Hello,

We build benchtop dispensing and assembly machines. Each has a short vertical axis that loses its position when it stalls and drops when the power fails. We need a closed-loop stepper motor with encoder and power-off brake, and a matching cabinet drive for our fieldbus. We would take 6,000 sets a year.

The motor bolts to a NEMA 23 face: a pilot of 38.1 mm, 1.6 mm high, and four 5 mm holes on a 47.14 mm square. Our couplings fit an 8 mm shaft, 20.6 mm long, with a flat 15 mm long and 7.5 mm across. We need 0.6 N m of holding torque and 3,000 rpm. The shaft tip sees 54 N across and 10 N along, either way. Without power, the brake must hold 0.7 N m. Position feedback should come in steps of 0.05 degrees or finer.

There is 125 mm of room behind the mounting face, and the set may weigh 1.6 kg. The motor needs IP30. The air is dry, up to 40 °C, with traces of oil.

The drive gets 24 V and at most 120 W. Without plugs it may be 170 mm high, 100 mm deep and 30 mm wide. Some cabinets take it on its side and some on its back, always with M4 screws. It joins our RS-485 fieldbus at 10 Mbit/s through a five-pole terminal of 3.81 mm pitch. Our harness has a 2-way supply plug of 4.2 mm pitch and a 20-way half-pitch plug for inputs and outputs.

A set should cost no more than €170 to make. Our partner is a small-motor maker that winds, machines and assembles in house. Its budget covers five new casting dies at most.

Please tell us what you would build.

The designer's answer:

**1. What the vertical axis asks for**

Three cases size the motor: 0.6 N m at standstill, 3,000 rpm, and 54 N at the shaft tip. A fourth, 0.7 N m without power, sizes the brake. The drive is sized by 120 W in a 30 mm wide slot.

**2. Order along the shaft**

From the mounting face come the front bell (11 mm), stator (19), rear bell (13.3), brake housing (34.8) and rear cover (34). That makes 112.1 mm of the 125 allowed.

The brake could also sit outermost, behind the encoder. The encoder board would then need a hole for the shaft, and the code disc would be buried before the brake is set. I put the encoder last, where disc and board are fitted on an open end. The price is that the encoder comes off when the friction disc is changed.

**3. Torque from a 19 mm stack**

- The stator has eight poles with six teeth each, and the rotor has 50 teeth. A full step is 360 / (4 × 50) = 1.8°.
- The rotor is two 7 mm cups with a 2 mm NdFeB ring between them. Its teeth stand a quarter pitch off the bore's flat, so one sheet, turned over in the front cup, gives the half-pitch offset. One die serves both cups.
- The air gap is (35 − 34.84) / 2 = 0.08 mm. Both bells therefore centre in the stator's bore, with 0.04 mm of play on diameter. Each can sit off by only 0.02 mm.
- Four coils of 24 turns in series make 0.55 ohm a phase. At 3.5 A in both phases the copper loses 2 × 3.5² × 0.55 = 13.5 W.

I estimate 0.62 N m, which is a thin margin. If it falls short, the stack must grow into the 12.9 mm left.

**4. Carrying 54 N at the tip**

The tip is 27.9 mm ahead of the front bearing's middle, and the bearings are 28.8 mm apart. The front one carries 54 × 56.7 / 28.8 = 106 N, about 3% of a 608's 3.3 kN. The 8 mm shaft sees 54 × 27.9 / 50.3 = 30 MPa there, or 90 if a shoulder triples it, against a fatigue limit near 240 for stainless 303.

A push lands on the rear bearing, which stands on its seat's floor. A pull meets a wave washer with 70 N of preload, seven times the 10 N asked. A shim, picked to suit each stack, keeps the washer at its height. A third bearing, a 686, steadies the long rear end at the encoder and floats axially.

**5. A brake that holds without current**

Six springs press the armature: 6 × 4.2 N/mm × 3.75 mm = 94 N. The friction disc rubs on two raised rings, 32 to 37.5 mm across.

- One rubbing face would give 0.35 × 94 × 17.4 mm = 0.57 N m, which is too little.
- Clamped between armature and end plate, the disc has two faces and holds 1.15 N m. It still holds 0.7 at a friction of 0.22.

The gap is 0.15 mm. Spacers and disc are held to ±0.02 and the armature to ±0.01, so when new it lies between 0.10 and 0.20 without adjustment. The disc slides on a 14 mm square hub, locked by two set screws on flats.

**6. Fine feedback from a coarse disc**

A 20 mm disc with 625 lines has a line pitch of 0.08 mm at the track; 2,500 lines would need 0.02 mm. The read head makes four cycles of each line, so a count is 360 / (625 × 4 × 4) = 0.036°. The head reads across 0.5 to 1 mm and is set at 0.8, which suits hand assembly and the cost aim.

**7. Five dies, 1.6 kg**

Both bells, the encoder base and the rear cover have hollows and bosses, so they are die-cast: four dies. Casting the brake housing and the drive's base as well would make six. Both have a constant section, so they are cut from 6063 extrusion.

The housing weighs about 850 mm² × 34.8 mm × 2.7 g/cm³ = 80 g before its holes. In steel it would gain 150 g and use up the mass allowance.

**8. Why the drive raises its own supply**

At 3,000 rpm each phase alternates at 50 × 50 = 2,500 Hz. With an estimated 1.25 mH, a phase then opposes with about 20 ohm. Leaving aside the voltage that the rotor itself induces, 24 V then drives about 1.2 A, and 55 V 2.8 A. The drive therefore has a boost stage. A chopper takes braking energy: 62² / 43 = 89 W during a stop.

**9. Two boards in a 25.5 mm case**

On one board of the same depth, the fieldbus circuits' 2,600 mm² would add about 35 mm to the height: 185 mm against 170. With the full 100 mm of depth as well, one board would just fit, with next to no slack. The fieldbus circuits therefore go on a second board, 11 mm above the main one, with its connectors on the underside.

The bridge transistors lie under the main board and sink 0.3 mm into a thermal pad on the base plate. Two gap pads serve the boost stage and the braking resistors. The base is an angle with open M4 slots in both legs, so it mounts on its side or its back.

**10. Cables**

No cable crosses a moving joint. Four phase leads and the encoder lead join one 10 mm cable. A steel bar squeezes its jacket by 1 mm against a saddle in the rear cover. Two brake wires leave through their own boot, with a cable tie under it. Extension cables, not in the model yet, run to the cabinet.

**Making**

- Die-cast A380, then machined: front bell, rear bell, encoder base, rear cover. Walls carry draft; seats and spigots carry machining stock.
- Extruded 6063-T6, then machined: brake housing, base plate.
- Stamped: stator and rotor sheets (M400-50A, interlocked), armature and end plate (DC01, ground), cable clamp (S355).
- Turned: shaft and spacers (303), brake body (S235), code hub (6061-T6). The shaft's seats are ground in one holding.
- Sintered: brake hub. Hot-pressed and faced: friction disc (resin-bonded brake lining). Coiled: brake springs.
- Moulded: slot insulators (PA6-GF30), terminal cover (PBT-GF30), drive cover (PC-ABS V0, with slides for the front and lower windows), collar (NBR), boot (silicone).
- Etched FR4: four boards. Die-cut: pads, label, window.
- Bought: bearings, washer, shim, magnet, wire, brake coil, code disc, connectors, screws.

**Assembly and service**

1. Stack the stator, fit the insulators, wind the coils and solder the winding board.
2. Bond cups and magnet to the shaft and press on the main bearings.
3. Join front bell, washer, shim, rotor, stator and rear bell with four M3 screws.
4. Screw on the brake body. Add springs, spacers, armature, hub, disc and end plate, so that the hub centres the disc before the springs clamp it. Then lock the hub.
5. Fit the brake housing and encoder base. Press on the third bearing with the shaft's tip on an anvil, and only then screw the base down.
6. Fit code wheel, encoder board, plugs, rear cover, collar, clamp and terminal cover.
7. Build the drive on its base plate, screw the cover on through the plate, and test the pair.

**Check against the brief**

- Holding torque 0.6 N m: to be tested; 0.62 estimated.
- 3,000 rpm within 120 W: to be tested. An estimated 0.3 N m there is 94 W at the shaft. That leaves 26 W for all losses, still to be summed.
- 54 N across, 10 N along: met, by the sums in part 4.
- Brake 0.7 N m: to be tested with the chosen lining; 1.15 at a friction of 0.35.
- Feedback 0.05°: met, 0.036°.
- Mounting face and shaft: met, with a 38.1 × 1.6 mm pilot, 5 mm holes on 47.14, and an 8 × 20.6 mm shaft with its flat 15 long and 7.5 across.
- Length 125 mm: met, 112.1.
- Drive 170 × 100 × 30 mm: met, 150 × 90.3 × 25.5 with the I/O socket's shell.
- Side or back mounting with M4: met, two 4.5 mm slots in each leg.
- Set 1.6 kg: to be weighed; 1.15 for the motor and 0.3 for the drive are estimates, without extension cables.
- IP30: to be tested; the gap round the shaft is 0.3 mm.
- 40 °C and traces of oil: to be tested.
- Supply, I/O and fieldbus plugs: met, by headers of the pitches and poles asked.
- Fieldbus: to be tested. The link controller is a gate array and needs a conformance test.
- Five casting dies: met, four.
- €170: not costed; quotes for 6,000 sets a year must come first. The extrusions, the single rotor sheet and the coarse code disc serve it.

Weak spots still open: the braked shaft rocks about 1.2°; unless the buyer allows that, the disc must fit its hub, and the armature its spacers, more tightly. The brake's release, estimated at about 20 ms, must be timed, and so must its closing, while the axis falls. The housing's counterbores leave a 0.9 mm wall; if it bulges, they must shrink to 5 mm. The drive cover's rear rim presses slightly into the base plate's inside fillet and needs a 0.3 mm chamfer.

design.py (build123d, millimetres) builds the pieces and their assembly, and ends with product, the parts list, where each made piece names the folder of its shop programs. Its other words: bodies: what moves as one, the first standing still; joins: how the copies of a body hold; joints: a tree, each at 0 in the pose drawn; after: joints that move first; stops: copies that meet at the end of a range; springs: their two ends; cables: drawn only; order: each copy with the way it comes from, and how far; show: about six seconds of the product at work; stands: false if it is held, hung or bolted down; mounted: what a wall, door or bench holds; in_place: wound, tied or threaded where it sits; yearly: how many are made in a year; spec: the ratings, loads, sizes and flows of such a product; drives: what moves each axis; tools: tool points with their payload; tolerances: datums, sizes and fits that matter, by piece. Part 1 of 3:

FILE: design.py
"""Closed-loop stepper set: a 56 mm hybrid stepper with brake and encoder, and its 24 V fieldbus drive.

Motor pieces: z runs along the shaft toward the rear, y is up.
Drive pieces: x runs from the front to the rear, y is up, z rises from the base plate.
"""
import math

from build123d import *


# ---------------------------------------------------------------- motor frame
FRAME = 57.15  # NEMA 23
HALF = FRAME / 2
LOBE, LOBE_R, RELIEF_R = 18.8, 2, 4.5  # the corners are relieved for the mounting screws
Z_STACK, Z_REAR_BELL, Z_HOUSING, Z_COVER, Z_END = 11, 30, 43.3, 78.1, 112.1  # from the flange face
TIE_AT = (16, 25.5)  # tie screws and cover screws, repeated on each quarter
HOUSING_SCREW_AT = (25, 15)
STOCK, SIDE_STOCK = 0.6, 0.4  # machining stock on cast faces and diameters
DRAFT, CORE_DRAFT = 1, 2
SHUT_OFF = 3  # lean of the edges and walls along which a mould's halves shut on each other
LEAD = 0.3  # lead-in chamfer of seats and spigots
SLIP = 0.04  # play of a spigot in its bore
M25_CLEAR, M3_CLEAR = 2.9, 3.4

# ---------------------------------------------------------------- end bells
FLANGE_T, FLANGE_R = 4, 2
MOUNT_PITCH, MOUNT_D = 47.14, 5  # NEMA 23
PILOT_D, PILOT_H, PILOT_RECESS_D = 38.1, 1.6, 26  # NEMA 23 pilot
FACE_RELIEF_D, FACE_RELIEF_H = 47.2, 0.4
PILOT_HOLE_D, PILOT_HOLE_PITCH, PILOT_HOLE_H = 4, 16, 1.3
TIE_NOTCH_W, TIE_NOTCH_H = 7, 2.7  # the heads lie 0.3 under the mounting face
SHAFT_HOLE_D = 8.6
BELL_ROOM_D, FRONT_ROOM_H, REAR_ROOM_H = 53.2, 7.5, 10.8  # room for the coil ends
SPIGOT_H, SPIGOT_LEAD, SPIGOT_BORE_D, BEARING_BOSS_D = 0.8, 0.2, 31.4, 27  # each bell centres in the stator's bore
FRONT_SEAT, REAR_SEAT, BEARING_RELIEF_D = 8, 9.6, 16  # depths behind the stator's faces
MAIN_BEARING = (8, 22, 7, 12.5, 13)  # 608: bore, outside, width, and the two rings where they meet
# The rear bearing stands on its seat's floor: it takes a push on the shaft, and places brake hub and code disc.
# Wave washer and shim lie before the front bearing; under a pull the washer goes flat after 0.15, while the rotor is 0.7 from the spigot.
WAVE_H, WAVE_PRESS, WAVE_T, WAVE_D, WAVE_BORE = 0.5, 0.2, 0.35, 21.6, 15.8  # preload 70 N
SHIM_D, SHIM_BORE, SHIM_T = 21.9, 16, 0.3  # DIN 988; picked in steps of 0.1 to suit each stack, so that the washer keeps its height
REAR_BELL_L = Z_HOUSING - Z_REAR_BELL
REGISTER_D, REGISTER_H = 51, 1.5  # shared by rear bell, brake housing, encoder base and rear cover
TAB_NOTCH_W, TAB_NOTCH_H = 14.5, 7.2
BELL_THREAD_L = 8

# ---------------------------------------------------------------- stator
SHEET = 0.5
STACK_L = Z_REAR_BELL - Z_STACK  # stacked to within half a sheet
STATOR_SHEETS = round(STACK_L / SHEET)
GROOVE_EVERY, GROOVE_H = 4, 0.3  # every fourth sheet is narrower, which lines the stack
STATOR_BORE, AIR_GAP = 35, 0.08
POLES, POLE_W, SHOE, YOKE, YOKE_R, SLOT_MOUTH = 8, 5, 19.5, 24.8, 8, 1.8
POLE_ANGLE = 360 / POLES
POLE_TEETH, ROTOR_TEETH = 6, 50
TOOTH_ANGLE = 360 / ROTOR_TEETH
TOOTH_GAP_W, TOOTH_H = 1.4, 0.8
INTERLOCK_D, INTERLOCK_H = 1.9, 0.25
LINER_T, LINER_PLAY, LINER_L = 1, 0.05, 9.4
END_PLATE_H, RIM_H, GUARD_H, GUARD_W = 1, 5.2, 4.6, 12
COIL_BUILD, COIL_WIRE, COIL_LEAD_PITCH = 3, 0.5, 5  # 24 turns; four coils in series make 0.55 ohm
COIL_FROM, COIL_TO = SHOE + 1.2, YOKE - 1.2
LINK_T, LINK_D, LINK_BORE, LINK_TAB_W, LINK_TAB_TOP, LINK_HOLE_D = 1, 51.6, 37.6, 13, 38, 0.8
PHASE_PIN_Y, PHASE_PITCH = 31.9, 3  # Micro-Fit 3.0 header
PHASE_HEADER_H, PHASE_PLUG_OUT = 9.9, 6.5

# ---------------------------------------------------------------- rotor
SHAFT_D, SHAFT_OUT, FLAT_L, FLAT_H, TIP_CHAMFER = 8, 20.6, 15, 0.5, 0.5
ROTOR_D = STATOR_BORE - 2 * AIR_GAP
CUP_SHEETS, MAGNET_D, MAGNET_L = 14, 31, 2  # 0.62 N m with 3.5 A in both phases; 155 g cm2 in all
CUP_L = CUP_SHEETS * SHEET
ROTOR_SEAT_D, ROTOR_FLAT_H, ROTOR_STOP_D, BOND_GAP = 10, 0.9, 11.5, 0.02
CUP_INTERLOCK_AT = (11, 0)  # keeps a cup's teeth in line; repeated on each quarter
NECK_D, HUB_SEAT_D, CODE_SEAT_D, CENTRE_HOLE_H = 7.8, 7, 6, 2
Z_WAVE = Z_STACK - FRONT_SEAT
Z_FRONT_BEARING = Z_WAVE + WAVE_H + SHIM_T
Z_REAR_BEARING = Z_REAR_BELL + REAR_SEAT - MAIN_BEARING[2]
Z_ROTOR = Z_STACK + (STACK_L - 2 * CUP_L - MAGNET_L) / 2
Z_MAGNET = Z_ROTOR + CUP_L

# ---------------------------------------------------------------- brake
BRAKE_D, BRAKE_BORE, BRAKE_L = 50, 13, 16
COIL_GROOVE_BORE, COIL_GROOVE_D, COIL_GROOVE_H, POTTING = 23, 36, 12.5, 0.2
BRAKE_SCREW_R, SPACER_ANGLE, BRAKE_MOUNT_ANGLE, SPRING_ANGLE, LEG_ANGLE = 22, 45, 105, 15, 75
SPRINGS, SPRING_R, SPRING_D, SPRING_WIRE, SPRING_COILS, SPRING_FREE = 6, 21.5, 4, 0.6, 8, 13.9
SPRING_POCKET_D, SPRING_POCKET_H, BRAKE_THREAD_L = 4.3, 10, 8
BRAKE_GAP = 0.15  # set by the spacers' length, less the ground armature and the faced disc
FACED_BAND, GROUND_BAND = 0.02, 0.01  # plus or minus, on these three lengths
SPRING_L = SPRING_POCKET_H + BRAKE_GAP
ARMATURE_T, ARMATURE_BORE = 2.8, 12
DISC_D, DISC_T, DISC_PLAY, DISC_STOCK, DISC_LEAD = 37.5, 4, 0.06, 0.2, 0.4
LINING_BORE, LINING_H = 32, 0.5  # 94 N on two rings hold 1.15 N m at a friction of 0.35, and 0.78 N m down to 0.24
BRAKE_PLATE_T, BRAKE_PLATE_BORE = ARMATURE_T, 20
SPACER_D, SPACER_BORE, SPACER_L = 5.5, 2.7, BRAKE_GAP + ARMATURE_T + DISC_T
SPACER_SEAT_D, SPACER_SEAT_H, SPACER_PILOT_L = 4.2, 1.8, 1.5
BRAKE_NOTCH_W = SPACER_D + 0.2  # with the disc's play on its hub, the braked shaft rocks 1.2 degrees
HUB_W, HUB_R, HUB_L, HUB_SCREW_Z, HUB_LEAD, HUB_LAND = 14, 1.5, 12.5, 9.5, 0.5, 0.15
BRAKE_SLOT_W, HOUSING_SLOT_W, Z_BRAKE_WIRES = 5.1, 5.5, 56  # open slots: the coil goes in, and the housing on, with the leads standing out
SLEEVE_D, SLEEVE_BORE, SLEEVE_L = 5, 3.5, 11  # guards the coil's leads and their splices in both slots
Z_BRAKE = Z_HOUSING + REGISTER_H
Z_ARMATURE = Z_BRAKE + BRAKE_L + BRAKE_GAP
Z_DISC = Z_ARMATURE + ARMATURE_T
Z_BRAKE_PLATE = Z_DISC + DISC_T
Z_HUB = Z_DISC + LINING_H
HOUSING_L = Z_COVER - Z_HOUSING
HOUSING_BORE_D, HOUSING_BORE_H, HOUSING_THREAD_L = 5.3, 10.3, 8.5  # counterbores for ISO 4762 M2.5, and the cover screws' threads

# ---------------------------------------------------------------- encoder
Z_BASE = Z_BRAKE_PLATE + BRAKE_PLATE_T
BASE_RIM_Z, BASE_WEB_Z, BASE_TOP, BASE_RIM_T = 5, 8, 11.2, 2.4
BASE_D = REGISTER_D - 0.3  # the base floats in the housing until the third bearing has centred it, and is then screwed down
LEG_R, LEG_D, POST_R, POST_D, POST_ANGLE, POST_THREAD_L = 21.5, 6.5, 19.5, 6, 30, 6
DOWEL_D, DOWEL_L, DOWEL_ANGLE, DOWEL_HOLE_D = 2, 6, 16, 2.05  # beside two of the posts' screws; they place the read head
SMALL_BEARING = (6, 13, 5, 8.3, 8.6)  # 686
BASE_BOSS_D, BASE_BORE, BASE_SEAT_Z, BEARING_FLOAT = 18, 10.5, 9.2, 0.5
Z_SMALL_BEARING = Z_BASE + BASE_SEAT_Z + BEARING_FLOAT
CODE_NOSE_D, CODE_HUB_D, CODE_FLANGE_D, CODE_PILOT_D = 8, 13, 17, 9
CODE_NOSE_L, CODE_FLANGE_Z, CODE_DISC_Z, CODE_HUB_L, CODE_SCREW_Z = 1.4, 6.4, 7.8, 8.8, 3.9
# The disc's track is centred to 0.01 under a microscope, with the hub clamped on a mandrel, before its glue sets.
CODE_DISC_D, CODE_DISC_T, TRACK_R = 20, 0.6, 7.95  # 625 lines; the read head makes four cycles of each
READ_HEAD, READ_GAP = (4, 3.4, 1), 0.8  # the head reads from 0.5 to 1
BOARD_T = 1.6
ENCODER_BOARD_D, ENCODER_BOARD_HOLE_D, ENCODER_HEADER_Y = 46, 2.7, 8
Z_CODE_HUB = Z_SMALL_BEARING + SMALL_BEARING[2]  # it stops on the bearing's inner ring
Z_ENCODER_BOARD = Z_CODE_HUB + CODE_DISC_Z + CODE_DISC_T + READ_GAP + READ_HEAD[2]
POST_TOP = Z_ENCODER_BOARD - Z_BASE
DOWEL_DEPTH = DOWEL_L - BOARD_T
Z_SHAFT_END = Z_CODE_HUB + CODE_HUB_L

# ---------------------------------------------------------------- rear cover and terminal cover
COVER_L = Z_END - Z_COVER
COVER_STEP, COVER_ARM_W, COVER_END_D, COVER_DRAFT = 5.5, 26, 53.2, 0.8
COVER_WALL, COVER_REGISTER_H = 2, 4.2
HUMP_W, HUMP_H, HUMP_R, SHOULDER_H, RIDGE_W, RIDGE_R = 26, 19, 4, 12, 13, 2
Z_TERMINAL, Z_COLLAR, Z_BOOT, Z_TERMINAL_SCREW = 23, 88.9, 64.7, 56
NOSE_H, NOSE_RUN = 9, 7.5  # the sloping front
TAIL_H, TAIL_RUN, HUMP_BLOCK_L = 2.4, 10, 20.6  # the sloping rear, and the full-width block before it
NOSE_EDGE_R, BLOCK_EDGE_R, FLARE_R, FLARE_L = 0.6, 1, 5, 4.5  # blends; the ridge's flanks sweep out into the block
SEAM_LOW, SEAM_HIGH, SEAM_GAP = 5.3, 10, 0.1  # below its kink the seam leans back by SHUT_OFF
TERMINAL_SCREW_X, TERMINAL_SEAT_H, TERMINAL_BORE_D, TERMINAL_BOSS_D = 10.3, 8.8, 6.4, 8.6
CABLE_D, WIRE_D = 10, 1.5
COLLAR_D, COLLAR_H, COLLAR_NECK_D, COLLAR_FLANGE_D, COLLAR_FLANGE_T = 13, 4.2, 12.2, 15, 1.2
BOOT_D, BOOT_H, BOOT_NECK_D, BOOT_FLANGE_D, BOOT_FLANGE_T = 4.6, 8.5, 4, 6, 1
BOOT_BORE = (2 * WIRE_D + 0.05, WIRE_D + 0.05)
COLLAR_FOOT, BOOT_FOOT = COVER_WALL + 0.3 + COLLAR_FLANGE_T, COVER_WALL + BOOT_FLANGE_T  # below the top of the hump
BAND_W, BAND_T, BAND_HEAD = 2.5, 1, (3.6, 4.5, 4.5)  # a cable tie under the boot takes a pull off the brake's coil
CLAMP_L, CLAMP_W, CLAMP_T, CLAMP_HOLE_D, CLAMP_BITE = 21.2, 6.4, 1.5, 2.7, 1  # a bar squeezes the main cable's jacket into a saddle
CLAMP_SCREW_X, CLAMP_BOSS_D, CLAMP_THREAD_L, SADDLE_T = 7.8, 5.4, 7.5, 3
CLAMP_Y = HALF + HUMP_H - COLLAR_FOOT - 0.2 - CLAMP_W / 2

# ---------------------------------------------------------------- drive case
DRIVE_H, DRIVE_L, DRIVE_W, PLATE_T, PLATE_R = 150, 87, 25.5, 2.5, 2.5
DRIVE_MID = DRIVE_H / 2
SLOT_W, SLOT_H, SLOT_X, FLANGE_SLOT_Z = 4.5, 5.2, 13.5, 14.5  # open slots for M4
EDGE_NOTCH_Y, EDGE_NOTCH_W, EDGE_NOTCH_H = 58, 1.5, 1.5
CASE_H, CASE_L, CASE_WALL, CASE_DRAFT, CASE_EDGE_R = 132, 84.3, 2, 0.5, 1.2
CASE_W = DRIVE_W - PLATE_T
CASE_LOW, CASE_HIGH = DRIVE_MID - CASE_H / 2, DRIVE_MID + CASE_H / 2
CASE_BEVEL_X, CASE_BEVEL_Y, SCOOP_X = 4.5, 6.5, 3.6
VENTS, VENT_X, VENT_PITCH, VENT_W, VENT_SIDE, VENT_TOP = 17, 15, 4, 1.6, 5, 11
LOWER_VENTS = 12
VENT_BOTTOM, CASE_INNER_R = 4, 0.6
DIMPLE_X, DIMPLE_Y, DIMPLE_D, DIMPLE_H = 8.3, 59, 7.5, 0.7
LABEL_X, LABEL_L, LABEL_H, LABEL_R, LABEL_RECESS, FILM_T, FILM_PLAY = 46, 72, 116, 5, 0.4, 0.25, 0.2
CASE_SCREWS = [(x, DRIVE_MID + way * y) for x, y in ((11.5, 59), (80, 56)) for way in (-1, 1)]
CASE_BOSS_D, CASE_PILOT_D, CASE_CLEAR_H, CASE_SCREW_D, CASE_HEAD_D, CASE_SINK_D = 6, 2.6, 11, 3, 5.5, 6

# ---------------------------------------------------------------- drive boards and sockets; heights from the plate's outer face
STANDOFF_D, STANDOFF_L, BUS_SPACER_L, BOARD_HOLE_D = 4.2, 6, 11, 3.2
Z_MAIN_TOP = STANDOFF_L + BOARD_T
Z_BUS = Z_MAIN_TOP + BUS_SPACER_L
BOARD_FRONT, BOARD_REAR, BOARD_H, BUS_REAR, BUS_TOP = 2.6, 76, 126.4, 70, 52
BOARD_LOW = DRIVE_MID - BOARD_H / 2
FRONT_CUT, REAR_CUT = (15.2, 19.8), (71, 23)  # corners left free for the cover's bosses
BUS_POSTS = [(x, y) for x in (19, 65.5) for y in (29, 47.5)]
BOARD_SCREWS = [(21, 134), (66, 134), (19, 88), (71.5, 88)]
FETS = [(33 + 9 * column, y) for column in range(4) for y in (104, 91)]
PAD_AT, PAD_SIZE, PAD_T = (46.5, 97.5), (38, 26), 1.5
BOOST_PAD_AT, DUMP_PAD_AT, GAP_PAD_SIZE, GAP_PAD_T = (44, 125), (40, 18.2), (40, 12), 4  # under the boost stage and the braking resistors
FIT_PITCH, FIT_H, FIT_L, FIT_MOUTH = 4.2, 9.8, 12.8, -0.3  # Mini-Fit Jr headers
FIT_ROWS, FIT_PIN_D, FIT_PEG_X, FIT_PEG_D = (FIT_MOUTH + 13.9, FIT_MOUTH + 19.4), 1.8, FIT_MOUTH + 6.6, 3
POWER_Y, MOTOR_Y, MOTOR_COLUMNS = 126.8, 107.7, 7
IO_Y, IO_Z, IO_L, IO_W, IO_SCREW_PITCH = 70.9, 14.2, 33, 9.4, 27.45  # MDR 20
IO_MOUNT_X, IO_MOUNT_D = 4.6, 2.8
SWITCH_Y, SERVICE_Y, DISPLAY_Y, DISPLAY_Z = 48, 41.7, 29, 13.8
WINDOW_SIZE, WINDOW_RECESS = (16, 10.5), 0.8
LAMP_SIZE, STATUS_Z, LINK_Z = (2.2, 1.3), 5.3, 20.7
STATUS_YS, LINK_YS = (22.4, 28.4, 34.4), (38.5, 44.5)
BUS_TERMINAL_X, STATION_XS, BRAKE_SOCKET_X = 26.5, (41.2, 49, 56.8), 65.5  # in the lower end
BRAKE_SOCKET = (9.9, 9.65, 4.4, 0.7, 7)  # Micro-Fit 3.0, one row; its plug stands 5 out of the cover
BRAKE_PEG_Y = BOARD_LOW + 4.6
STACK_HEADER_AT = (42, 48)
DRIVE_AT, DRIVE_TURN = (-77.5, -31.5, 0), -2


# ================================================================ outlines
def outline(corners, plane=Plane.XY):
    """A face through corners (x, y) or (x, y, radius)."""
    with BuildSketch(plane) as sketch:
        Polygon(*[corner[:2] for corner in corners], align=None)
        for x, y, *radius in corners:
            if radius and radius[0]:
                fillet(sketch.vertices().sort_by_distance((x, y, 0))[0], radius[0])
    return sketch.sketch


def section(corners):
    """Half of a round piece's section, from corners (r, z)."""
    return outline(corners, Plane.XZ)


def drafted(corners, plane, amount, angle):
    """A prism whose sides lean in by the draft angle as they leave the plane."""
    with BuildPart() as prism:
        extrude(outline(corners, plane), amount, plane.z_dir)
        sides = [face for face in prism.faces() if abs(face.normal_at().dot(plane.z_dir)) < 0.5]
        draft(sides, plane, angle if amount > 0 else -angle)
    return prism.part


def turned_by(corners, angle):
    c, s = math.cos(math.radians(angle)), math.sin(math.radians(angle))
    return [(x * c - y * s, x * s + y * c, *rest) for x, y, *rest in corners]


def quarters(point):
    return [turned_by([point], 90 * k)[0] for k in range(4)]


def ring_of(radius, count, start=0):
    return [turned_by([(radius, 0)], start + 360 * k / count)[0] for k in range(count)]


def lean(height, angle):
    return height * math.tan(math.radians(angle))


def lobed(inset=0):
    """The motor's cross-section: a square with relieved corners."""
    side, lobe = HALF - inset, LOBE - inset
    corner = [(side, lobe, LOBE_R - inset), (lobe, lobe, RELIEF_R + inset), (lobe, side, LOBE_R - inset)]
    return [point for k in range(4) for point in turned_by(corner, 90 * k)]


def octagon(apothem, radius=0):
    corner = (apothem, lean(apothem, POLE_ANGLE / 2), radius)
    return [turned_by([corner], POLE_ANGLE * k)[0] for k in range(POLES)]


def winding_slot(inset=0):
    """The room between two poles."""
    shoe, yoke, flank = SHOE + inset, YOKE - inset, POLE_W / 2 + inset
    radius = 0.3 if inset > LINER_T / 2 else 0.6
    side = [(shoe, flank, radius), (yoke, flank, radius)]
    other = turned_by([(x, -y, r) for x, y, r in reversed(side)], POLE_ANGLE)
    return [*side, (yoke, lean(yoke, POLE_ANGLE / 2), YOKE_R - inset), *other, (shoe, lean(shoe, POLE_ANGLE / 2), 0)]


def hump(ridge, inset=0, foot=0):
    """Section of the raised housing, y from the motor's top face; with a ridge, its shoulders are scooped."""
    side, top, shoulder = HUMP_W / 2 - inset, HUMP_H - inset, SHOULDER_H - inset
    if ridge:
        flank = RIDGE_W / 2 - inset
        upper = [(side, shoulder, max(1.5 - inset, 1)), (flank, shoulder, 3 + inset), (flank, top, max(RIDGE_R - inset, 1))]
    else:
        upper = [(side, top, HUMP_R - inset)]
    right = [(x - lean(y, CASE_DRAFT), y, r) for x, y, r in [(side, foot, 0), *upper]]
    return right + [(-x, y, r) for x, y, r in reversed(right)]


def side_view(corners):
    """A face through corners (z, y), to be extruded across the motor."""
    return outline(corners, Plane.ZY)


# ================================================================ end bells
def bell_room(depth, seat, through):
    """The cast hollow of a bell as corners (r, depth behind the stator's face)."""
    top, wall, hub = -SPIGOT_H - STOCK, BELL_ROOM_D / 2, STATOR_BORE / 2 + SIDE_STOCK
    groove, boss, pocket = SPIGOT_BORE_D / 2, BEARING_BOSS_D / 2, MAIN_BEARING[1] / 2 - LEAD
    relief, hole = BEARING_RELIEF_D / 2, SHAFT_HOLE_D / 2
    return [
        (0, top - 1), (wall + 0.1, top - 1), (wall - lean(depth, CORE_DRAFT), depth, 1),
        (hub + lean(depth - top, CORE_DRAFT), depth, 1), (hub, top), (groove, top),
        (groove - 0.35, 5.5, 0.6), (boss + 0.25, 5.5, 0.6), (boss, 0.5), (pocket, 0.5),
        (pocket - 0.4, seat - SIDE_STOCK, 0.6), (relief + 0.2, seat - SIDE_STOCK), (relief, seat + 0.6),
        (hole + lean(through - seat, CORE_DRAFT), seat + 0.6), (hole, through), (0, through),
    ]


def bell_seats(seat):
    """What the lathe takes from a bell's inner side: stator face with spigot, and bearing seat."""
    spigot, bore = (STATOR_BORE - SLIP) / 2, MAIN_BEARING[1] / 2
    face = [(FRAME, -3), (FRAME, 0), (spigot, 0), (spigot, SPIGOT_LEAD - SPIGOT_H), (spigot - SPIGOT_LEAD, -SPIGOT_H), (BEARING_BOSS_D / 2, -SPIGOT_H), (BEARING_BOSS_D / 2, -3)]
    pocket = [(0, 0), (bore + LEAD + 0.5, 0), (bore, 0.5 + LEAD), (bore, seat), (0, seat)]
    return face, pocket


def facing_rear(corners):
    return [(r, Z_STACK - depth, *radius) for r, depth, *radius in corners]


def tie_notches():
    """Room for the tie screws' heads, open to the sides."""
    with BuildPart() as notches:
        with BuildSketch(Plane.XY.offset(-STOCK)):
            for k, at in enumerate(quarters(TIE_AT)):
                with Locations(Location(at, 90 * k + 90)):
                    SlotCenterPoint((TIE_NOTCH_W / 2, 0), (0, 0), TIE_NOTCH_W + 0.3)
        extrude(amount=TIE_NOTCH_H + STOCK, taper=4)
    return notches.part


def front_bell_casting():
    pilot, recess, relief = PILOT_D / 2 + SIDE_STOCK, PILOT_RECESS_D / 2, FACE_RELIEF_D / 2
    parting, crest = Plane.XY.offset(-STOCK), -PILOT_H - STOCK
    with BuildPart() as bell:
        with BuildSketch(parting):
            RectangleRounded(FRAME, FRAME, FLANGE_R)
        extrude(amount=FLANGE_T + STOCK, taper=DRAFT)
        add(drafted(lobed(), parting, Z_STACK + 2 * STOCK, DRAFT))
        # pilot ring, inside a shallow relief of the mounting face
        revolve(section([(0, -STOCK), (relief + 0.1, -STOCK), (relief - 0.1, FACE_RELIEF_H), (0, FACE_RELIEF_H)]), Axis.Z, mode=Mode.SUBTRACT)
        revolve(section([(0, 0), (recess - 0.2, 0, 0.6), (recess + 0.1, crest), (pilot - 0.15, crest), (pilot, FACE_RELIEF_H), (0, FACE_RELIEF_H)]), Axis.Z)
        with BuildSketch():
            with GridLocations(PILOT_HOLE_PITCH, 0, 2, 1):
                Circle(PILOT_HOLE_D / 2)
        extrude(amount=PILOT_HOLE_H, taper=5, mode=Mode.SUBTRACT)
        add(tie_notches(), mode=Mode.SUBTRACT)
        # hub and room for the coil ends
        with Locations((0, 0, Z_STACK)):
            Cylinder(SHOE, 2 * (SPIGOT_H + STOCK))
        revolve(section(facing_rear(bell_room(FRONT_ROOM_H, FRONT_SEAT, Z_STACK))), Axis.Z, mode=Mode.SUBTRACT)
    return bell.part


def make_front_bell():
    pilot = PILOT_D / 2
    with BuildPart() as bell:
        add(front_bell_casting())
        for cut in bell_seats(FRONT_SEAT):
            revolve(section(facing_rear(cut)), Axis.Z, mode=Mode.SUBTRACT)
        face = [(FRAME, -3), (FRAME, 0), (pilot, 0), (pilot, LEAD - PILOT_H), (pilot - LEAD, -PILOT_H), (0, -PILOT_H), (0, -3)]
        revolve(section(face), Axis.Z, mode=Mode.SUBTRACT)
        with GridLocations(MOUNT_PITCH, MOUNT_PITCH, 2, 2):
            Hole(MOUNT_D / 2)
        with Locations(*quarters(TIE_AT)):
            Hole(M3_CLEAR / 2)
    return bell.part


def rear_bell_room():
    """The hollow, and the way out for the winding board's tab."""
    with BuildPart() as room:
        revolve(section(bell_room(REAR_ROOM_H, REAR_SEAT, REAR_BELL_L + STOCK + 2 * REGISTER_H)), Axis.Z)
        with BuildSketch(Plane.XY.offset(-STOCK)):
            with Locations((0, HALF - 1)):
                Rectangle(TAB_NOTCH_W + 2 * lean(TAB_NOTCH_H + STOCK, SHUT_OFF), 8)
        extrude(amount=TAB_NOTCH_H + STOCK, taper=SHUT_OFF)
    return room.part


def rear_bell_casting():
    back = REAR_BELL_L + STOCK
    parting = Plane.XY.offset(-STOCK)
    with BuildPart() as bell:
        add(drafted(lobed(), parting, back + STOCK, DRAFT))
        # spigots for the brake housing and the brake
        for diameter, z in ((REGISTER_D, back), (BRAKE_BORE, back + REGISTER_H)):
            with BuildSketch(Plane.XY.offset(z)):
                Circle(diameter / 2 + SIDE_STOCK + 0.1)
            extrude(amount=REGISTER_H, taper=5)
        Cylinder(SHOE, 2 * (SPIGOT_H + STOCK))
        add(rear_bell_room(), mode=Mode.SUBTRACT)
    return bell.part


def rear_bell_steps():
    """The turned rear side, from the axis outward."""
    register, pilot = (REGISTER_D - SLIP) / 2, (BRAKE_BORE - SLIP) / 2
    step, top = REAR_BELL_L + REGISTER_H, REAR_BELL_L + 2 * REGISTER_H
    return [(pilot - LEAD, top), (pilot, top - LEAD), (pilot, step), (register - LEAD, step), (register, step - LEAD), (register, REAR_BELL_L)]


def make_rear_bell():
    top = REAR_BELL_L + 2 * REGISTER_H
    with BuildPart() as bell:
        add(rear_bell_casting())
        for cut in bell_seats(REAR_SEAT):
            revolve(section(cut), Axis.Z, mode=Mode.SUBTRACT)
        revolve(section([(0, top), *rear_bell_steps(), (FRAME, REAR_BELL_L), (FRAME, top + 2), (0, top + 2)]), Axis.Z, mode=Mode.SUBTRACT)
        with Locations(*quarters(TIE_AT)):
            Hole(3 / 2)
        with Locations(*ring_of(BRAKE_SCREW_R, 3, BRAKE_MOUNT_ANGLE)):
            Hole(2.5 / 2)
        # the housing screws' tap holes run through, and clock the bell on the stack's interlocks
        with Locations(*quarters(HOUSING_SCREW_AT)):
            Hole(2.05 / 2)
            with Locations((0, 0, REAR_BELL_L)):
                Hole(2.5 / 2, BELL_THREAD_L)
    return bell.part


# ================================================================ stator
STATOR_GAP_ANGLES = [POLE_ANGLE * pole + TOOTH_ANGLE * (gap - (POLE_TEETH - 2) / 2) for pole in range(POLES) for gap in range(POLE_TEETH - 1)]


def interlocked(blank, points):
    """The sheet with its interlocks: a pit below, a peg above."""
    with BuildPart() as sheet:
        add(blank)
        with Locations(*points):
            Hole(INTERLOCK_D / 2, INTERLOCK_H)
            with Locations((0, 0, SHEET + INTERLOCK_H / 2)):
                Cylinder(INTERLOCK_D / 2, INTERLOCK_H)
    return sheet.part


def stator_sheet(inset):
    with BuildPart() as sheet:
        with BuildSketch():
            add(outline(lobed(inset)))
            Circle(STATOR_BORE / 2, mode=Mode.SUBTRACT)
            with PolarLocations(0, POLES):
                add(outline(winding_slot()), mode=Mode.SUBTRACT)
            with PolarLocations(SHOE, POLES, POLE_ANGLE / 2):
                Rectangle(6, SLOT_MOUTH, mode=Mode.SUBTRACT)
            with Locations(*[Rot(Z=angle) * Pos(STATOR_BORE / 2, 0) for angle in STATOR_GAP_ANGLES]):
                SlotOverall(2 * TOOTH_H, TOOTH_GAP_W, mode=Mode.SUBTRACT)
            with Locations(*quarters(TIE_AT)):
                Circle(M3_CLEAR / 2, mode=Mode.SUBTRACT)
        extrude(amount=SHEET)
    return interlocked(sheet.part, quarters(HOUSING_SCREW_AT))


def make_stator_sheet():
    return stator_sheet(0)


def make_narrow_stator_sheet():
    return stator_sheet(GROOVE_H)


def make_slot_insulator():
    """Lies on one end of the stack at z = 0; its liners reach the middle of the slots."""
    wall, reach, angle = LINER_T + LINER_PLAY, LINER_L + END_PLATE_H, 0.55
    tip, plate = Plane.XY.offset(-LINER_L), Plane.XY.offset(END_PLATE_H)
    edge = octagon(YOKE - LINER_PLAY, YOKE_R - LINER_PLAY)
    with BuildPart() as insulator:
        # end plate with a rim, which carries the winding board, and a guard at each pole shoe
        extrude(outline(edge), END_PLATE_H)
        extrude(outline(octagon(SHOE - 0.2)), END_PLATE_H, mode=Mode.SUBTRACT)
        add(drafted(edge, plate, RIM_H - END_PLATE_H, angle))
        add(drafted(octagon(YOKE - wall + 0.1, YOKE_R - wall), Plane.XY.offset(RIM_H), END_PLATE_H - RIM_H, angle), mode=Mode.SUBTRACT)
        with BuildSketch(plate):
            with PolarLocations(SHOE + 0.4, POLES):
                Rectangle(1.1, GUARD_W)
        extrude(amount=GUARD_H - END_PLATE_H, taper=angle)
        # slot liners, open at the mouth
        with PolarLocations(0, POLES):
            add(drafted(winding_slot(LINER_PLAY), Plane.XY, -LINER_L, angle))
            add(drafted(winding_slot(wall - lean(reach, angle)), tip, reach, angle), mode=Mode.SUBTRACT)
        with BuildSketch(tip):
            with PolarLocations(SHOE + 2, POLES, POLE_ANGLE / 2):
                Rectangle(4, SLOT_MOUTH + 0.6)
        extrude(amount=reach, taper=angle, mode=Mode.SUBTRACT)
    return insulator.part


COIL_LEADS = [((COIL_FROM + COIL_TO) / 2, way * COIL_LEAD_PITCH / 2) for way in (-1, 1)]


def make_coil():
    """Round the pole on +x; z = 0 is the middle of the stack."""
    width, length = POLE_W + 2 * (LINER_T + LINER_PLAY) + 0.1, STACK_L + 2 * END_PLATE_H
    with BuildPart() as coil:
        with BuildSketch(Plane.YZ.offset(COIL_FROM)):
            RectangleRounded(width + 2 * COIL_BUILD, length + 2 * COIL_BUILD, COIL_BUILD)
            Rectangle(width, length, mode=Mode.SUBTRACT)
        extrude(amount=COIL_TO - COIL_FROM)
        with BuildSketch(Plane.XY.offset(length / 2 + COIL_BUILD)):
            with Locations(*COIL_LEADS):
                Circle(COIL_WIRE / 2)
        extrude(amount=RIM_H + LINK_T + 0.8 - END_PLATE_H - COIL_BUILD)
    return coil.part


def make_winding_board():
    with BuildPart() as board:
        with BuildSketch() as plan:
            Circle(LINK_D / 2)
            with Locations((0, LINK_TAB_TOP - 8)):
                RectangleRounded(LINK_TAB_W, 16, 1)
            fillet(plan.vertices().filter_by_position(Axis.Y, LINK_D / 2 - 2, LINK_D / 2), 0.6)
            Circle(LINK_BORE / 2, mode=Mode.SUBTRACT)
            with PolarLocations(0, POLES):
                with Locations(*COIL_LEADS):
                    Circle(LINK_HOLE_D / 2, mode=Mode.SUBTRACT)
        extrude(amount=LINK_T)
    return board.part


# ================================================================ rotor
def shaft_steps():
    """Diameter and rear end of each step, from the tip."""
    return [
        (SHAFT_D, Z_FRONT_BEARING + MAIN_BEARING[2]), (ROTOR_STOP_D, Z_ROTOR), (ROTOR_SEAT_D - BOND_GAP, Z_REAR_BEARING),
        (SHAFT_D, Z_REAR_BEARING + MAIN_BEARING[2] + 1), (NECK_D, Z_HUB), (HUB_SEAT_D - 0.02, Z_SMALL_BEARING), (CODE_SEAT_D, Z_SHAFT_END),
    ]


def shaft_profile():
    """Corners (r, z) from the tip to the rear end, with a lead-in wherever a piece is pushed on."""
    steps = shaft_steps()
    corners = [(SHAFT_D / 2 - TIP_CHAMFER, -SHAFT_OUT), (SHAFT_D / 2, TIP_CHAMFER - SHAFT_OUT)]
    for (diameter, end), (following, _) in zip(steps, steps[1:] + [(0, 0)]):
        r, lower = diameter / 2, following / 2
        if r - lower > 0.8 and diameter != ROTOR_STOP_D:
            corners += [(r, end - LEAD), (r - LEAD, end), (lower, end)]
        elif 0 < r - lower < LEAD:
            corners += [(r, end - 0.5), (lower, end)]
        else:
            corners += [(r, end), (lower, end)]
    return corners


# from, to, distance from the axis, and the angle that the flat faces
SHAFT_FLATS = [
    (-SHAFT_OUT, FLAT_L - SHAFT_OUT, SHAFT_D / 2 - FLAT_H, 0),
    (Z_ROTOR, Z_REAR_BEARING, ROTOR_SEAT_D / 2 - ROTOR_FLAT_H - BOND_GAP / 2, 0),
    *[(Z_HUB + HUB_SCREW_Z - 3, Z_HUB + HUB_SCREW_Z + 3, HUB_SEAT_D / 2 - FLAT_H, angle) for angle in (0, 90)],
    (Z_CODE_HUB + CODE_SCREW_Z - 3, Z_CODE_HUB + CODE_SCREW_Z + 3, CODE_SEAT_D / 2 - FLAT_H, 0),
]


def make_shaft():
    """z = 0 is the flange face."""
    with BuildPart() as shaft:
        revolve(section([(0, -SHAFT_OUT), *shaft_profile()]), Axis.Z)
        revolve(section([(0, Z_SHAFT_END - CENTRE_HOLE_H), (lean(CENTRE_HOLE_H, 30), Z_SHAFT_END), (0, Z_SHAFT_END)]), Axis.Z, mode=Mode.SUBTRACT)
        for start, end, distance, angle in SHAFT_FLATS:
            with Locations(Rot(Z=angle) * Pos(distance, 0, start)):
                Box(2, ROTOR_SEAT_D, end - start, align=(Align.MIN, Align.CENTER, Align.MIN), mode=Mode.SUBTRACT)
    return shaft.part


def make_rotor_sheet():
    """The teeth stand a quarter pitch off the flat, so that a cup turned over is offset by half a pitch.
    While the glue sets, a comb in the tooth gaps holds both cups to that offset."""
    with BuildPart() as sheet:
        with BuildSketch(mode=Mode.PRIVATE) as bore:
            Circle(ROTOR_SEAT_D / 2)
            split(bisect_by=Plane.YZ.offset(ROTOR_SEAT_D / 2 - ROTOR_FLAT_H), keep=Keep.BOTTOM)
        with BuildSketch():
            Circle(ROTOR_D / 2)
            with PolarLocations(ROTOR_D / 2, ROTOR_TEETH, TOOTH_ANGLE / 4):
                SlotOverall(2 * TOOTH_H, TOOTH_GAP_W, mode=Mode.SUBTRACT)
            add(bore.sketch, mode=Mode.SUBTRACT)
        extrude(amount=SHEET)
    return interlocked(sheet.part, quarters(CUP_INTERLOCK_AT))


def ring(outside, bore, length, edge=0):
    with BuildPart() as part:
        with BuildSketch():
            Circle(outside / 2)
            Circle(bore / 2, mode=Mode.SUBTRACT)
        extrude(amount=length)
        if edge:
            chamfer(part.edges().filter_by(GeomType.CIRCLE), edge)
    return part.part


def make_magnet():
    return ring(MAGNET_D, ROTOR_SEAT_D + 0.1, MAGNET_L, LEAD)


def ball_track(bearing, play=0):
    bore, outside, width, _, _ = bearing
    with BuildPart() as track:
        with Locations((0, 0, width / 2)):
            Torus((bore + outside) / 4, (outside - bore) / 7 + play)
    return track.part


def make_inner_ring(bearing):
    """With its raceway."""
    bore, _, width, inner, _ = bearing
    with BuildPart() as part:
        add(ring(inner, bore, width, 0.15))
        add(ball_track(bearing, 0.03), mode=Mode.SUBTRACT)
    return part.part


def make_outer_ring(bearing):
    """With its shields and the track that the balls sweep."""
    _, outside, width, _, outer = bearing
    with BuildPart() as part:
        add(ring(outside, outer, width, LEAD))
        add(ball_track(bearing))
    return part.part


def make_wave_washer():
    """Preloads both bearings; drawn WAVE_PRESS higher than its room."""
    swing, radius = (WAVE_H + WAVE_PRESS - WAVE_T) / 2, WAVE_D / 2
    wave = [(x, swing * (1 - math.cos(math.pi * x / 5))) for x in [2.5 * k for k in range(-5, 6)]]
    with BuildPart() as washer:
        with BuildSketch(Plane.XZ):
            with BuildLine():
                lower = Spline(*wave)
                upper = Spline(*[(x, z + WAVE_T) for x, z in wave])
                Line(lower @ 0, upper @ 0)
                Line(lower @ 1, upper @ 1)
            make_face()
        extrude(amount=radius + 1, both=True)
        Cylinder(radius, 4 * WAVE_H, mode=Mode.INTERSECT)
        Hole(WAVE_BORE / 2)
    return washer.part


def make_bearing_shim():
    return ring(SHIM_D, SHIM_BORE, SHIM_T)


# ================================================================ brake
def make_brake_body():
    with BuildPart() as body:
        add(ring(BRAKE_D, BRAKE_BORE, BRAKE_L, LEAD))
        with BuildSketch(Plane.XY.offset(BRAKE_L)):
            Circle(COIL_GROOVE_D / 2)
            Circle(COIL_GROOVE_BORE / 2, mode=Mode.SUBTRACT)
        extrude(amount=-COIL_GROOVE_H, mode=Mode.SUBTRACT)
        with Locations((0, 0, BRAKE_L)):
            with PolarLocations(SPRING_R, SPRINGS, SPRING_ANGLE):
                Hole(SPRING_POCKET_D / 2, SPRING_POCKET_H)
            with PolarLocations(BRAKE_SCREW_R, 3, SPACER_ANGLE):
                Hole(SPACER_SEAT_D / 2, SPACER_SEAT_H)
                Hole(2.5 / 2, BRAKE_THREAD_L)
                Hole(2.05 / 2)
            with PolarLocations(BRAKE_SCREW_R, 3, BRAKE_MOUNT_ANGLE):
                Hole(M25_CLEAR / 2)
        # slot for the coil's leads, open to the pole face
        with BuildSketch(Plane.XZ.offset(-BRAKE_D / 2)):
            SlotCenterPoint((0, BRAKE_L), (0, Z_BRAKE_WIRES - Z_BRAKE), BRAKE_SLOT_W)
        extrude(amount=(BRAKE_D - COIL_GROOVE_D) / 2 + 1, mode=Mode.SUBTRACT)
    return body.part


def make_brake_coil():
    return ring(COIL_GROOVE_D - 2 * POTTING, COIL_GROOVE_BORE + 2 * POTTING, COIL_GROOVE_H - 0.5, 0.5)


def make_lead_sleeve():
    return ring(SLEEVE_D, SLEEVE_BORE, SLEEVE_L)


def make_brake_spring():
    """The room that the coiled wire takes."""
    return ring(SPRING_D, SPRING_D - 2 * SPRING_WIRE, SPRING_L)


def notched_disc(bore, thickness, notches, start):
    with BuildPart() as disc:
        with BuildSketch():
            Circle(BRAKE_D / 2)
            Circle(bore / 2, mode=Mode.SUBTRACT)
            with PolarLocations(BRAKE_SCREW_R + 2, notches, start):
                SlotCenterToCenter(4, BRAKE_NOTCH_W, mode=Mode.SUBTRACT)
        extrude(amount=thickness)
    return disc.part


def make_armature():
    """Three notches run on the spacers, three clear the mounting screws."""
    return notched_disc(ARMATURE_BORE, ARMATURE_T, 6, SPACER_ANGLE)


def make_brake_plate():
    with BuildPart() as plate:
        add(notched_disc(BRAKE_PLATE_BORE, BRAKE_PLATE_T, 3, BRAKE_MOUNT_ANGLE))
        with PolarLocations(BRAKE_SCREW_R, 3, SPACER_ANGLE):
            Hole(M25_CLEAR / 2)
        with PolarLocations(LEG_R, 3, LEG_ANGLE):
            Hole(2.5 / 2)
    return plate.part


def friction_disc_moulding():
    """Only a raised ring on each side rubs."""
    rim, lining, web = DISC_D / 2, LINING_BORE / 2, LINING_BORE / 2 - LINING_H
    low, high = -DISC_STOCK, DISC_T + DISC_STOCK
    with BuildPart() as disc:
        revolve(section([
            (0, LINING_H), (web, LINING_H), (lining, low), (rim, low),
            (rim - lean(high - low, DRAFT), high), (lining, high), (web, DISC_T - LINING_H), (0, DISC_T - LINING_H),
        ]), Axis.Z)
        with BuildSketch(Plane.XY.offset(DISC_T)):
            RectangleRounded(HUB_W - DISC_STOCK, HUB_W - DISC_STOCK, HUB_R)
        extrude(amount=-DISC_T, taper=DRAFT, mode=Mode.SUBTRACT)
    return disc.part


def make_friction_disc():
    with BuildPart() as disc:
        add(friction_disc_moulding())
        Cylinder(DISC_D, DISC_T, align=STANDING, mode=Mode.INTERSECT)
        # the square is milled to size, with a lead-in on the side that meets the hub first
        with BuildSketch():
            RectangleRounded(HUB_W + DISC_PLAY, HUB_W + DISC_PLAY, HUB_R)
        extrude(amount=DISC_T, mode=Mode.SUBTRACT)
        web = disc.faces().filter_by(Plane.XY).sort_by(Axis.Z)[1]
        chamfer(web.inner_wires()[0].edges(), DISC_LEAD)
    return disc.part


def make_brake_spacer():
    """Its shoulder stands on the pole face at z = 0, its pilot in the brake body."""
    bore, pilot, side = SPACER_BORE / 2, (SPACER_SEAT_D - SLIP) / 2, SPACER_D / 2
    with BuildPart() as spacer:
        revolve(section([
            (bore, -SPACER_PILOT_L), (pilot - LEAD, -SPACER_PILOT_L), (pilot, LEAD - SPACER_PILOT_L), (pilot, 0),
            (side, 0), (side, SPACER_L - LEAD), (side - LEAD, SPACER_L), (bore, SPACER_L),
        ]), Axis.Z)
    return spacer.part


def brake_hub_blank(bore):
    with BuildPart() as hub:
        with BuildSketch():
            RectangleRounded(HUB_W, HUB_W, HUB_R)
        extrude(amount=HUB_L - HUB_LEAD)
        # lead-in for the disc; the land spares the punch a feather edge
        with BuildSketch(Plane.XY.offset(HUB_L - HUB_LEAD)):
            RectangleRounded(HUB_W - 2 * HUB_LAND, HUB_W - 2 * HUB_LAND, HUB_R - HUB_LAND)
        extrude(amount=HUB_LEAD, taper=45)
        Hole(bore / 2)
    return hub.part


def make_brake_hub():
    with BuildPart() as hub:
        add(brake_hub_blank(HUB_SEAT_D))
        with PolarLocations(HUB_W / 2, 2, 0, 180):
            with Locations(Location((0, 0, HUB_SCREW_Z), (0, 90, 0))):
                Hole(3 / 2, HUB_W / 2)
    return hub.part


def make_brake_housing():
    bore, top = REGISTER_D / 2, Plane.XZ.offset(-HALF)
    with BuildPart() as housing:
        extrude(outline(lobed()), HOUSING_L)
        revolve(section([(0, 0), (bore + LEAD, 0), (bore, LEAD), (bore, HOUSING_L - LEAD), (bore + LEAD, HOUSING_L), (0, HOUSING_L)]), Axis.Z, mode=Mode.SUBTRACT)
        with Locations((0, 0, HOUSING_L)):
            with Locations(*quarters(HOUSING_SCREW_AT)):
                CounterBoreHole(M25_CLEAR / 2, HOUSING_BORE_D / 2, HOUSING_BORE_H)
            with Locations(*quarters(TIE_AT)):
                Hole(3 / 2, HOUSING_THREAD_L)
                Hole(2.5 / 2, HOUSING_THREAD_L + 2)
        # under the terminal cover: its two threads, and the brake wires' slot, open to the front
        with BuildSketch(top):
            with Locations(*[(way * TERMINAL_SCREW_X, Z_TERMINAL_SCREW - Z_HOUSING) for way in (-1, 1)]):
                Circle(2.5 / 2)
            SlotCenterPoint((0, 0), (0, Z_BRAKE_WIRES - Z_HOUSING), HOUSING_SLOT_W)
        extrude(amount=10, mode=Mode.SUBTRACT)
    return housing.part


# ================================================================ encoder
BASE_BOSS_TOP = BASE_SEAT_Z + BEARING_FLOAT + SMALL_BEARING[2]
POSTS = ring_of(POST_R, 3, POST_ANGLE)
DOWELS = turned_by(POSTS[1:], DOWEL_ANGLE)


def encoder_base_casting():
    rim, boss, seat, bore = BASE_D / 2 + SIDE_STOCK, BASE_BOSS_D / 2, SMALL_BEARING[1] / 2 - LEAD, BASE_BORE / 2
    inner = BASE_D / 2 - BASE_RIM_T
    with BuildPart() as base:
        revolve(section([
            (rim, BASE_TOP), (rim - 0.2, BASE_RIM_Z), (inner, BASE_RIM_Z), (inner - 0.2, BASE_WEB_Z, 0.8),
            (bore, BASE_WEB_Z), (bore + 0.1, BASE_SEAT_Z + SIDE_STOCK), (seat - 0.25, BASE_SEAT_Z + SIDE_STOCK),
            (seat, BASE_BOSS_TOP), (boss, BASE_BOSS_TOP), (boss + 0.2, BASE_TOP, 0.8),
        ]), Axis.Z)
        # legs that stand on the brake, posts that carry the board
        with BuildSketch(Plane.XY.offset(BASE_WEB_Z + 1)):
            with PolarLocations(LEG_R, 3, LEG_ANGLE):
                Circle(LEG_D / 2)
        extrude(amount=-BASE_WEB_Z - 1 - SIDE_STOCK, taper=CORE_DRAFT)
        with BuildSketch(Plane.XY.offset(BASE_TOP)):
            with Locations(POSTS[0]):
                Circle(POST_D / 2 + 0.3)
            for post, dowel in zip(POSTS[1:], DOWELS):
                SlotCenterPoint((Vector(post) + Vector(dowel)) / 2, post, POST_D + 0.6)
        extrude(amount=POST_TOP + SIDE_STOCK - BASE_TOP, taper=CORE_DRAFT)
    return base.part


def make_encoder_base():
    seat = SMALL_BEARING[1] / 2
    with BuildPart() as base:
        add(encoder_base_casting())
        Cylinder(BASE_D / 2, POST_TOP, align=STANDING, mode=Mode.INTERSECT)
        revolve(section([(0, BASE_SEAT_Z), (seat, BASE_SEAT_Z), (seat, BASE_BOSS_TOP - LEAD), (seat + LEAD, BASE_BOSS_TOP), (0, BASE_BOSS_TOP)]), Axis.Z, mode=Mode.SUBTRACT)
        with PolarLocations(LEG_R, 3, LEG_ANGLE):
            Hole(M25_CLEAR / 2)
        with Locations((0, 0, POST_TOP)):
            with Locations(*POSTS):
                Hole(2.5 / 2, POST_THREAD_L)
                Hole(2.05 / 2, POST_THREAD_L + 1.5)
            with Locations(*DOWELS):
                CounterSinkHole(DOWEL_D / 2, DOWEL_D / 2 + LEAD, DOWEL_DEPTH + 0.6, 90)
    return base.part

def code_hub_profile():
    """Corners (r, z) from the nose, which clears the bearing's outer ring, to the disc's pilot."""
    nose, body, flange, pilot = CODE_NOSE_D / 2, CODE_HUB_D / 2, CODE_FLANGE_D / 2, (CODE_PILOT_D - SLIP) / 2
    return [
        (nose, 0), (nose, CODE_NOSE_L), (body, CODE_NOSE_L), (body, CODE_FLANGE_Z), (flange, CODE_FLANGE_Z), (flange, CODE_DISC_Z),
        (pilot, CODE_DISC_Z), (pilot, CODE_HUB_L - LEAD), (pilot - LEAD, CODE_HUB_L),
    ]


CODE_HUB_BORE = CODE_SEAT_D + 0.02


def make_code_hub():
    bore = CODE_HUB_BORE / 2
    with BuildPart() as hub:
        revolve(section([(bore, LEAD), (bore + LEAD, 0), *code_hub_profile(), (bore, CODE_HUB_L)]), Axis.Z)
        with Locations(Location((CODE_HUB_D / 2, 0, CODE_SCREW_Z), (0, 90, 0))):
            Hole(3 / 2, CODE_HUB_D / 2)
    return hub.part


def make_code_disc():
    return ring(CODE_DISC_D, CODE_PILOT_D, CODE_DISC_T)


def make_encoder_board():
    with BuildPart() as board:
        with BuildSketch():
            Circle(ENCODER_BOARD_D / 2)
            with Locations(*POSTS):
                Circle(ENCODER_BOARD_HOLE_D / 2, mode=Mode.SUBTRACT)
            with Locations(*DOWELS):
                Circle(DOWEL_HOLE_D / 2, mode=Mode.SUBTRACT)
        extrude(amount=BOARD_T)
    return board.part


# ================================================================ covers of the motor
SEAM_RUN, SEAM_KINK = Z_COLLAR - Z_COVER, lean(SEAM_LOW, SHUT_OFF)
CLAMP_SEAT = SEAM_RUN - CABLE_D / 2 + CLAMP_BITE
CLAMP_SCREWS = [(way * CLAMP_SCREW_X, CLAMP_Y) for way in (-1, 1)]


def before_seam(reach=20):
    """Side view of what lies in front of the rear cover's kinked seam."""
    top = HALF + HUMP_H + reach
    return side_view([(-2, HALF), (0, HALF), (SEAM_KINK, HALF + SEAM_LOW), (SEAM_RUN, HALF + SEAM_HIGH), (SEAM_RUN, top), (-2, top)])


def behind_tail(inset):
    """Side view of what lies behind the hump's sloping rear."""
    end, slope = COVER_L - inset, TAIL_RUN / (HUMP_H - TAIL_H)
    return side_view([(end, HALF + TAIL_H), (end - slope * HUMP_H, HALF + TAIL_H + HUMP_H), (end + 5, HALF + TAIL_H + HUMP_H), (end + 5, HALF + TAIL_H)])


def cable_saddle():
    """A bridge across the hump behind the main cable, with a half-round seat for it; thick at its ends, for the clamp's screws."""
    end, web, neck = CLAMP_BOSS_D / 2 + 0.2, SADDLE_T / 2, CABLE_D / 2 - 1
    upper = [(HUMP_W / 2, end), (neck, end), (neck - 1, web), (1 - neck, web), (-neck, end), (-HUMP_W / 2, end)]
    with BuildPart() as saddle:
        add(drafted(upper + [(x, -y) for x, y in reversed(upper)], Plane(origin=(0, CLAMP_Y - 0.1, SEAM_RUN)), COVER_L - SEAM_RUN, -CORE_DRAFT))
        with Locations(Location((0, CLAMP_Y, SEAM_RUN), (90, 0, 0))):
            Hole(CABLE_D / 2, CABLE_D)
    return saddle.part


def rear_cover_room():
    top, depth = Plane(origin=(0, HALF, 0)), COVER_L - COVER_WALL
    with BuildPart() as room:
        add(drafted(hump(True, COVER_WALL, -12), top, depth, 2 * COVER_DRAFT))
        extrude(behind_tail(1.2 * COVER_WALL), HUMP_W, both=True, mode=Mode.SUBTRACT)
        add(drafted(hump(False, COVER_WALL, -12), top, HUMP_BLOCK_L - COVER_WALL, 2 * COVER_DRAFT))
        mouth = REGISTER_D / 2 - LEAD
        revolve(section([(0, 0), (mouth, 0), (mouth - lean(depth, 2 * COVER_DRAFT), depth, 1.5), (0, depth)]), Axis.Z)
        add(cable_saddle(), mode=Mode.SUBTRACT)
    return room.part


def rear_cover_casting():
    top, lobes = Plane(origin=(0, HALF, 0)), COVER_L - COVER_STEP
    with BuildPart() as cover:
        # hump for the cable: a full-width block, then a ridge that slopes down to the rear
        add(drafted(hump(True, 0, -6), top, COVER_L, COVER_DRAFT))
        extrude(behind_tail(0), HUMP_W, both=True, mode=Mode.SUBTRACT)
        block = drafted(hump(False, 0, -6), top, HUMP_BLOCK_L, COVER_DRAFT)
        add(block.fillet(BLOCK_EDGE_R, block.edges().group_by(Axis.Z)[-1].sort_by(Axis.Y)[1:]))
        extrude(before_seam(), HUMP_W, both=True, mode=Mode.SUBTRACT)
        # body; its lobes stop short of the end, which sinks the screw heads
        add(drafted(lobed(), Plane.XY, lobes, COVER_DRAFT))
        for size in ((FRAME, COVER_ARM_W + 1), (COVER_ARM_W, FRAME)):
            with BuildSketch():
                Rectangle(*size)
            extrude(amount=COVER_L, taper=COVER_DRAFT)
        with BuildSketch(Plane.XY.offset(lobes)):
            Circle(COVER_END_D / 2)
        extrude(amount=COVER_STEP, taper=CORE_DRAFT)
        add(rear_cover_room(), mode=Mode.SUBTRACT)
        # bosses beside the cable, on which the clamp's bar stops
        with BuildSketch(Plane.XY.offset(SEAM_RUN)):
            with Locations(*CLAMP_SCREWS):
                Circle(CLAMP_BOSS_D / 2)
        extrude(amount=CLAMP_SEAT - SEAM_RUN, taper=CORE_DRAFT)
        with Locations(Location((0, HALF + HUMP_H, SEAM_RUN), (90, 0, 0))):
            Hole(COLLAR_NECK_D / 2, 2 * COVER_WALL)
    return cover.part


def make_rear_cover():
    bore = (REGISTER_D + SLIP) / 2
    with BuildPart() as cover:
        add(rear_cover_casting())
        register = [(0, 0), (bore + LEAD, 0), (bore, LEAD), (bore, COVER_REGISTER_H), (0, COVER_REGISTER_H)]
        revolve(section(register), Axis.Z, mode=Mode.SUBTRACT)
        with Locations(*quarters(TIE_AT)):
            Hole(M3_CLEAR / 2)
        with Locations(*[(x, y, CLAMP_SEAT) for x, y in CLAMP_SCREWS]):
            Hole(2.5 / 2, CLAMP_THREAD_L)
            Hole(2.05 / 2, CLAMP_THREAD_L + 1.5)
    return cover.part


CLAMP_OUTLINE = (CLAMP_L, CLAMP_W, 2)


def make_cable_clamp():
    with BuildPart() as bar:
        with BuildSketch():
            RectangleRounded(*CLAMP_OUTLINE)
            with GridLocations(2 * CLAMP_SCREW_X, 0, 2, 1):
                Circle(CLAMP_HOLE_D / 2, mode=Mode.SUBTRACT)
        extrude(amount=CLAMP_T)
    return bar.part


TERMINAL_STEP = Z_COVER - Z_TERMINAL - SEAM_GAP
TERMINAL_L = Z_COLLAR - Z_TERMINAL - SEAM_GAP


def terminal_body(inset, length):
    """The terminal cover's outer shape, or with an inset its room; z = 0 is its front, y = 0 the motor's top."""
    slope = NOSE_RUN / (HUMP_H - NOSE_H)
    nose = side_view([(-5, -1), (inset - lean(1, DRAFT), -1), (inset + lean(NOSE_H, DRAFT), NOSE_H - 0.35 * inset), (inset + slope * HUMP_H, NOSE_H - 0.35 * inset + HUMP_H), (-5, NOSE_H + HUMP_H)])
    step = side_view([(TERMINAL_STEP + inset - lean(SHOULDER_H, DRAFT), 0), (TERMINAL_STEP + inset + lean(HUMP_H - SHOULDER_H, DRAFT), HUMP_H), (length, HUMP_H), (length, 0)])
    with BuildPart() as body:
        extrude(outline(hump(False, inset)), length)
        extrude(step, HUMP_W, both=True, mode=Mode.INTERSECT)
        extrude(outline(hump(True, inset)), length)
        extrude(nose, HUMP_W, both=True, mode=Mode.SUBTRACT)
    return body.part


def ridge_flares():
    """The ridge's flanks, swung outward just before the block."""
    flank, start = RIDGE_W / 2, Plane.XY.offset(TERMINAL_STEP - FLARE_L)
    corners = [(flank - lean(y, CASE_DRAFT), y, r) for y, r in ((SHOULDER_H - 1, 0), (HUMP_H, RIDGE_R))]
    with BuildPart() as flares:
        revolve(outline([(1, SHOULDER_H - 1), *corners, (1, HUMP_H)], start), Axis((flank + FLARE_R, 0, start.origin.Z), (0, 1, 0)), 90)
        extrude(outline(hump(False)), TERMINAL_L, mode=Mode.INTERSECT)
        mirror(about=Plane.YZ)
    return flares.part


def behind_seam(reach=20):
    """Side view of what lies behind the terminal cover's kinked end."""
    kink, top = SEAM_LOW + SEAM_GAP, HUMP_H + 1
    return side_view([(TERMINAL_STEP, 0), (TERMINAL_STEP + lean(kink, SHUT_OFF), kink), (TERMINAL_L, SEAM_HIGH + SEAM_GAP), (TERMINAL_L, top), (TERMINAL_L + reach, top), (TERMINAL_L + reach, 0)])


TERMINAL_SCREWS = [(way * TERMINAL_SCREW_X, Z_TERMINAL_SCREW - Z_TERMINAL) for way in (-1, 1)]


def terminal_room(length):
    with BuildPart() as room:
        add(terminal_body(COVER_WALL, length))
        with BuildSketch(Plane.XZ.offset(-HUMP_H)):
            with Locations(*TERMINAL_SCREWS):
                Circle(TERMINAL_BOSS_D / 2 + 0.2)
        extrude(amount=HUMP_H, taper=DRAFT, mode=Mode.SUBTRACT)
    return room.part
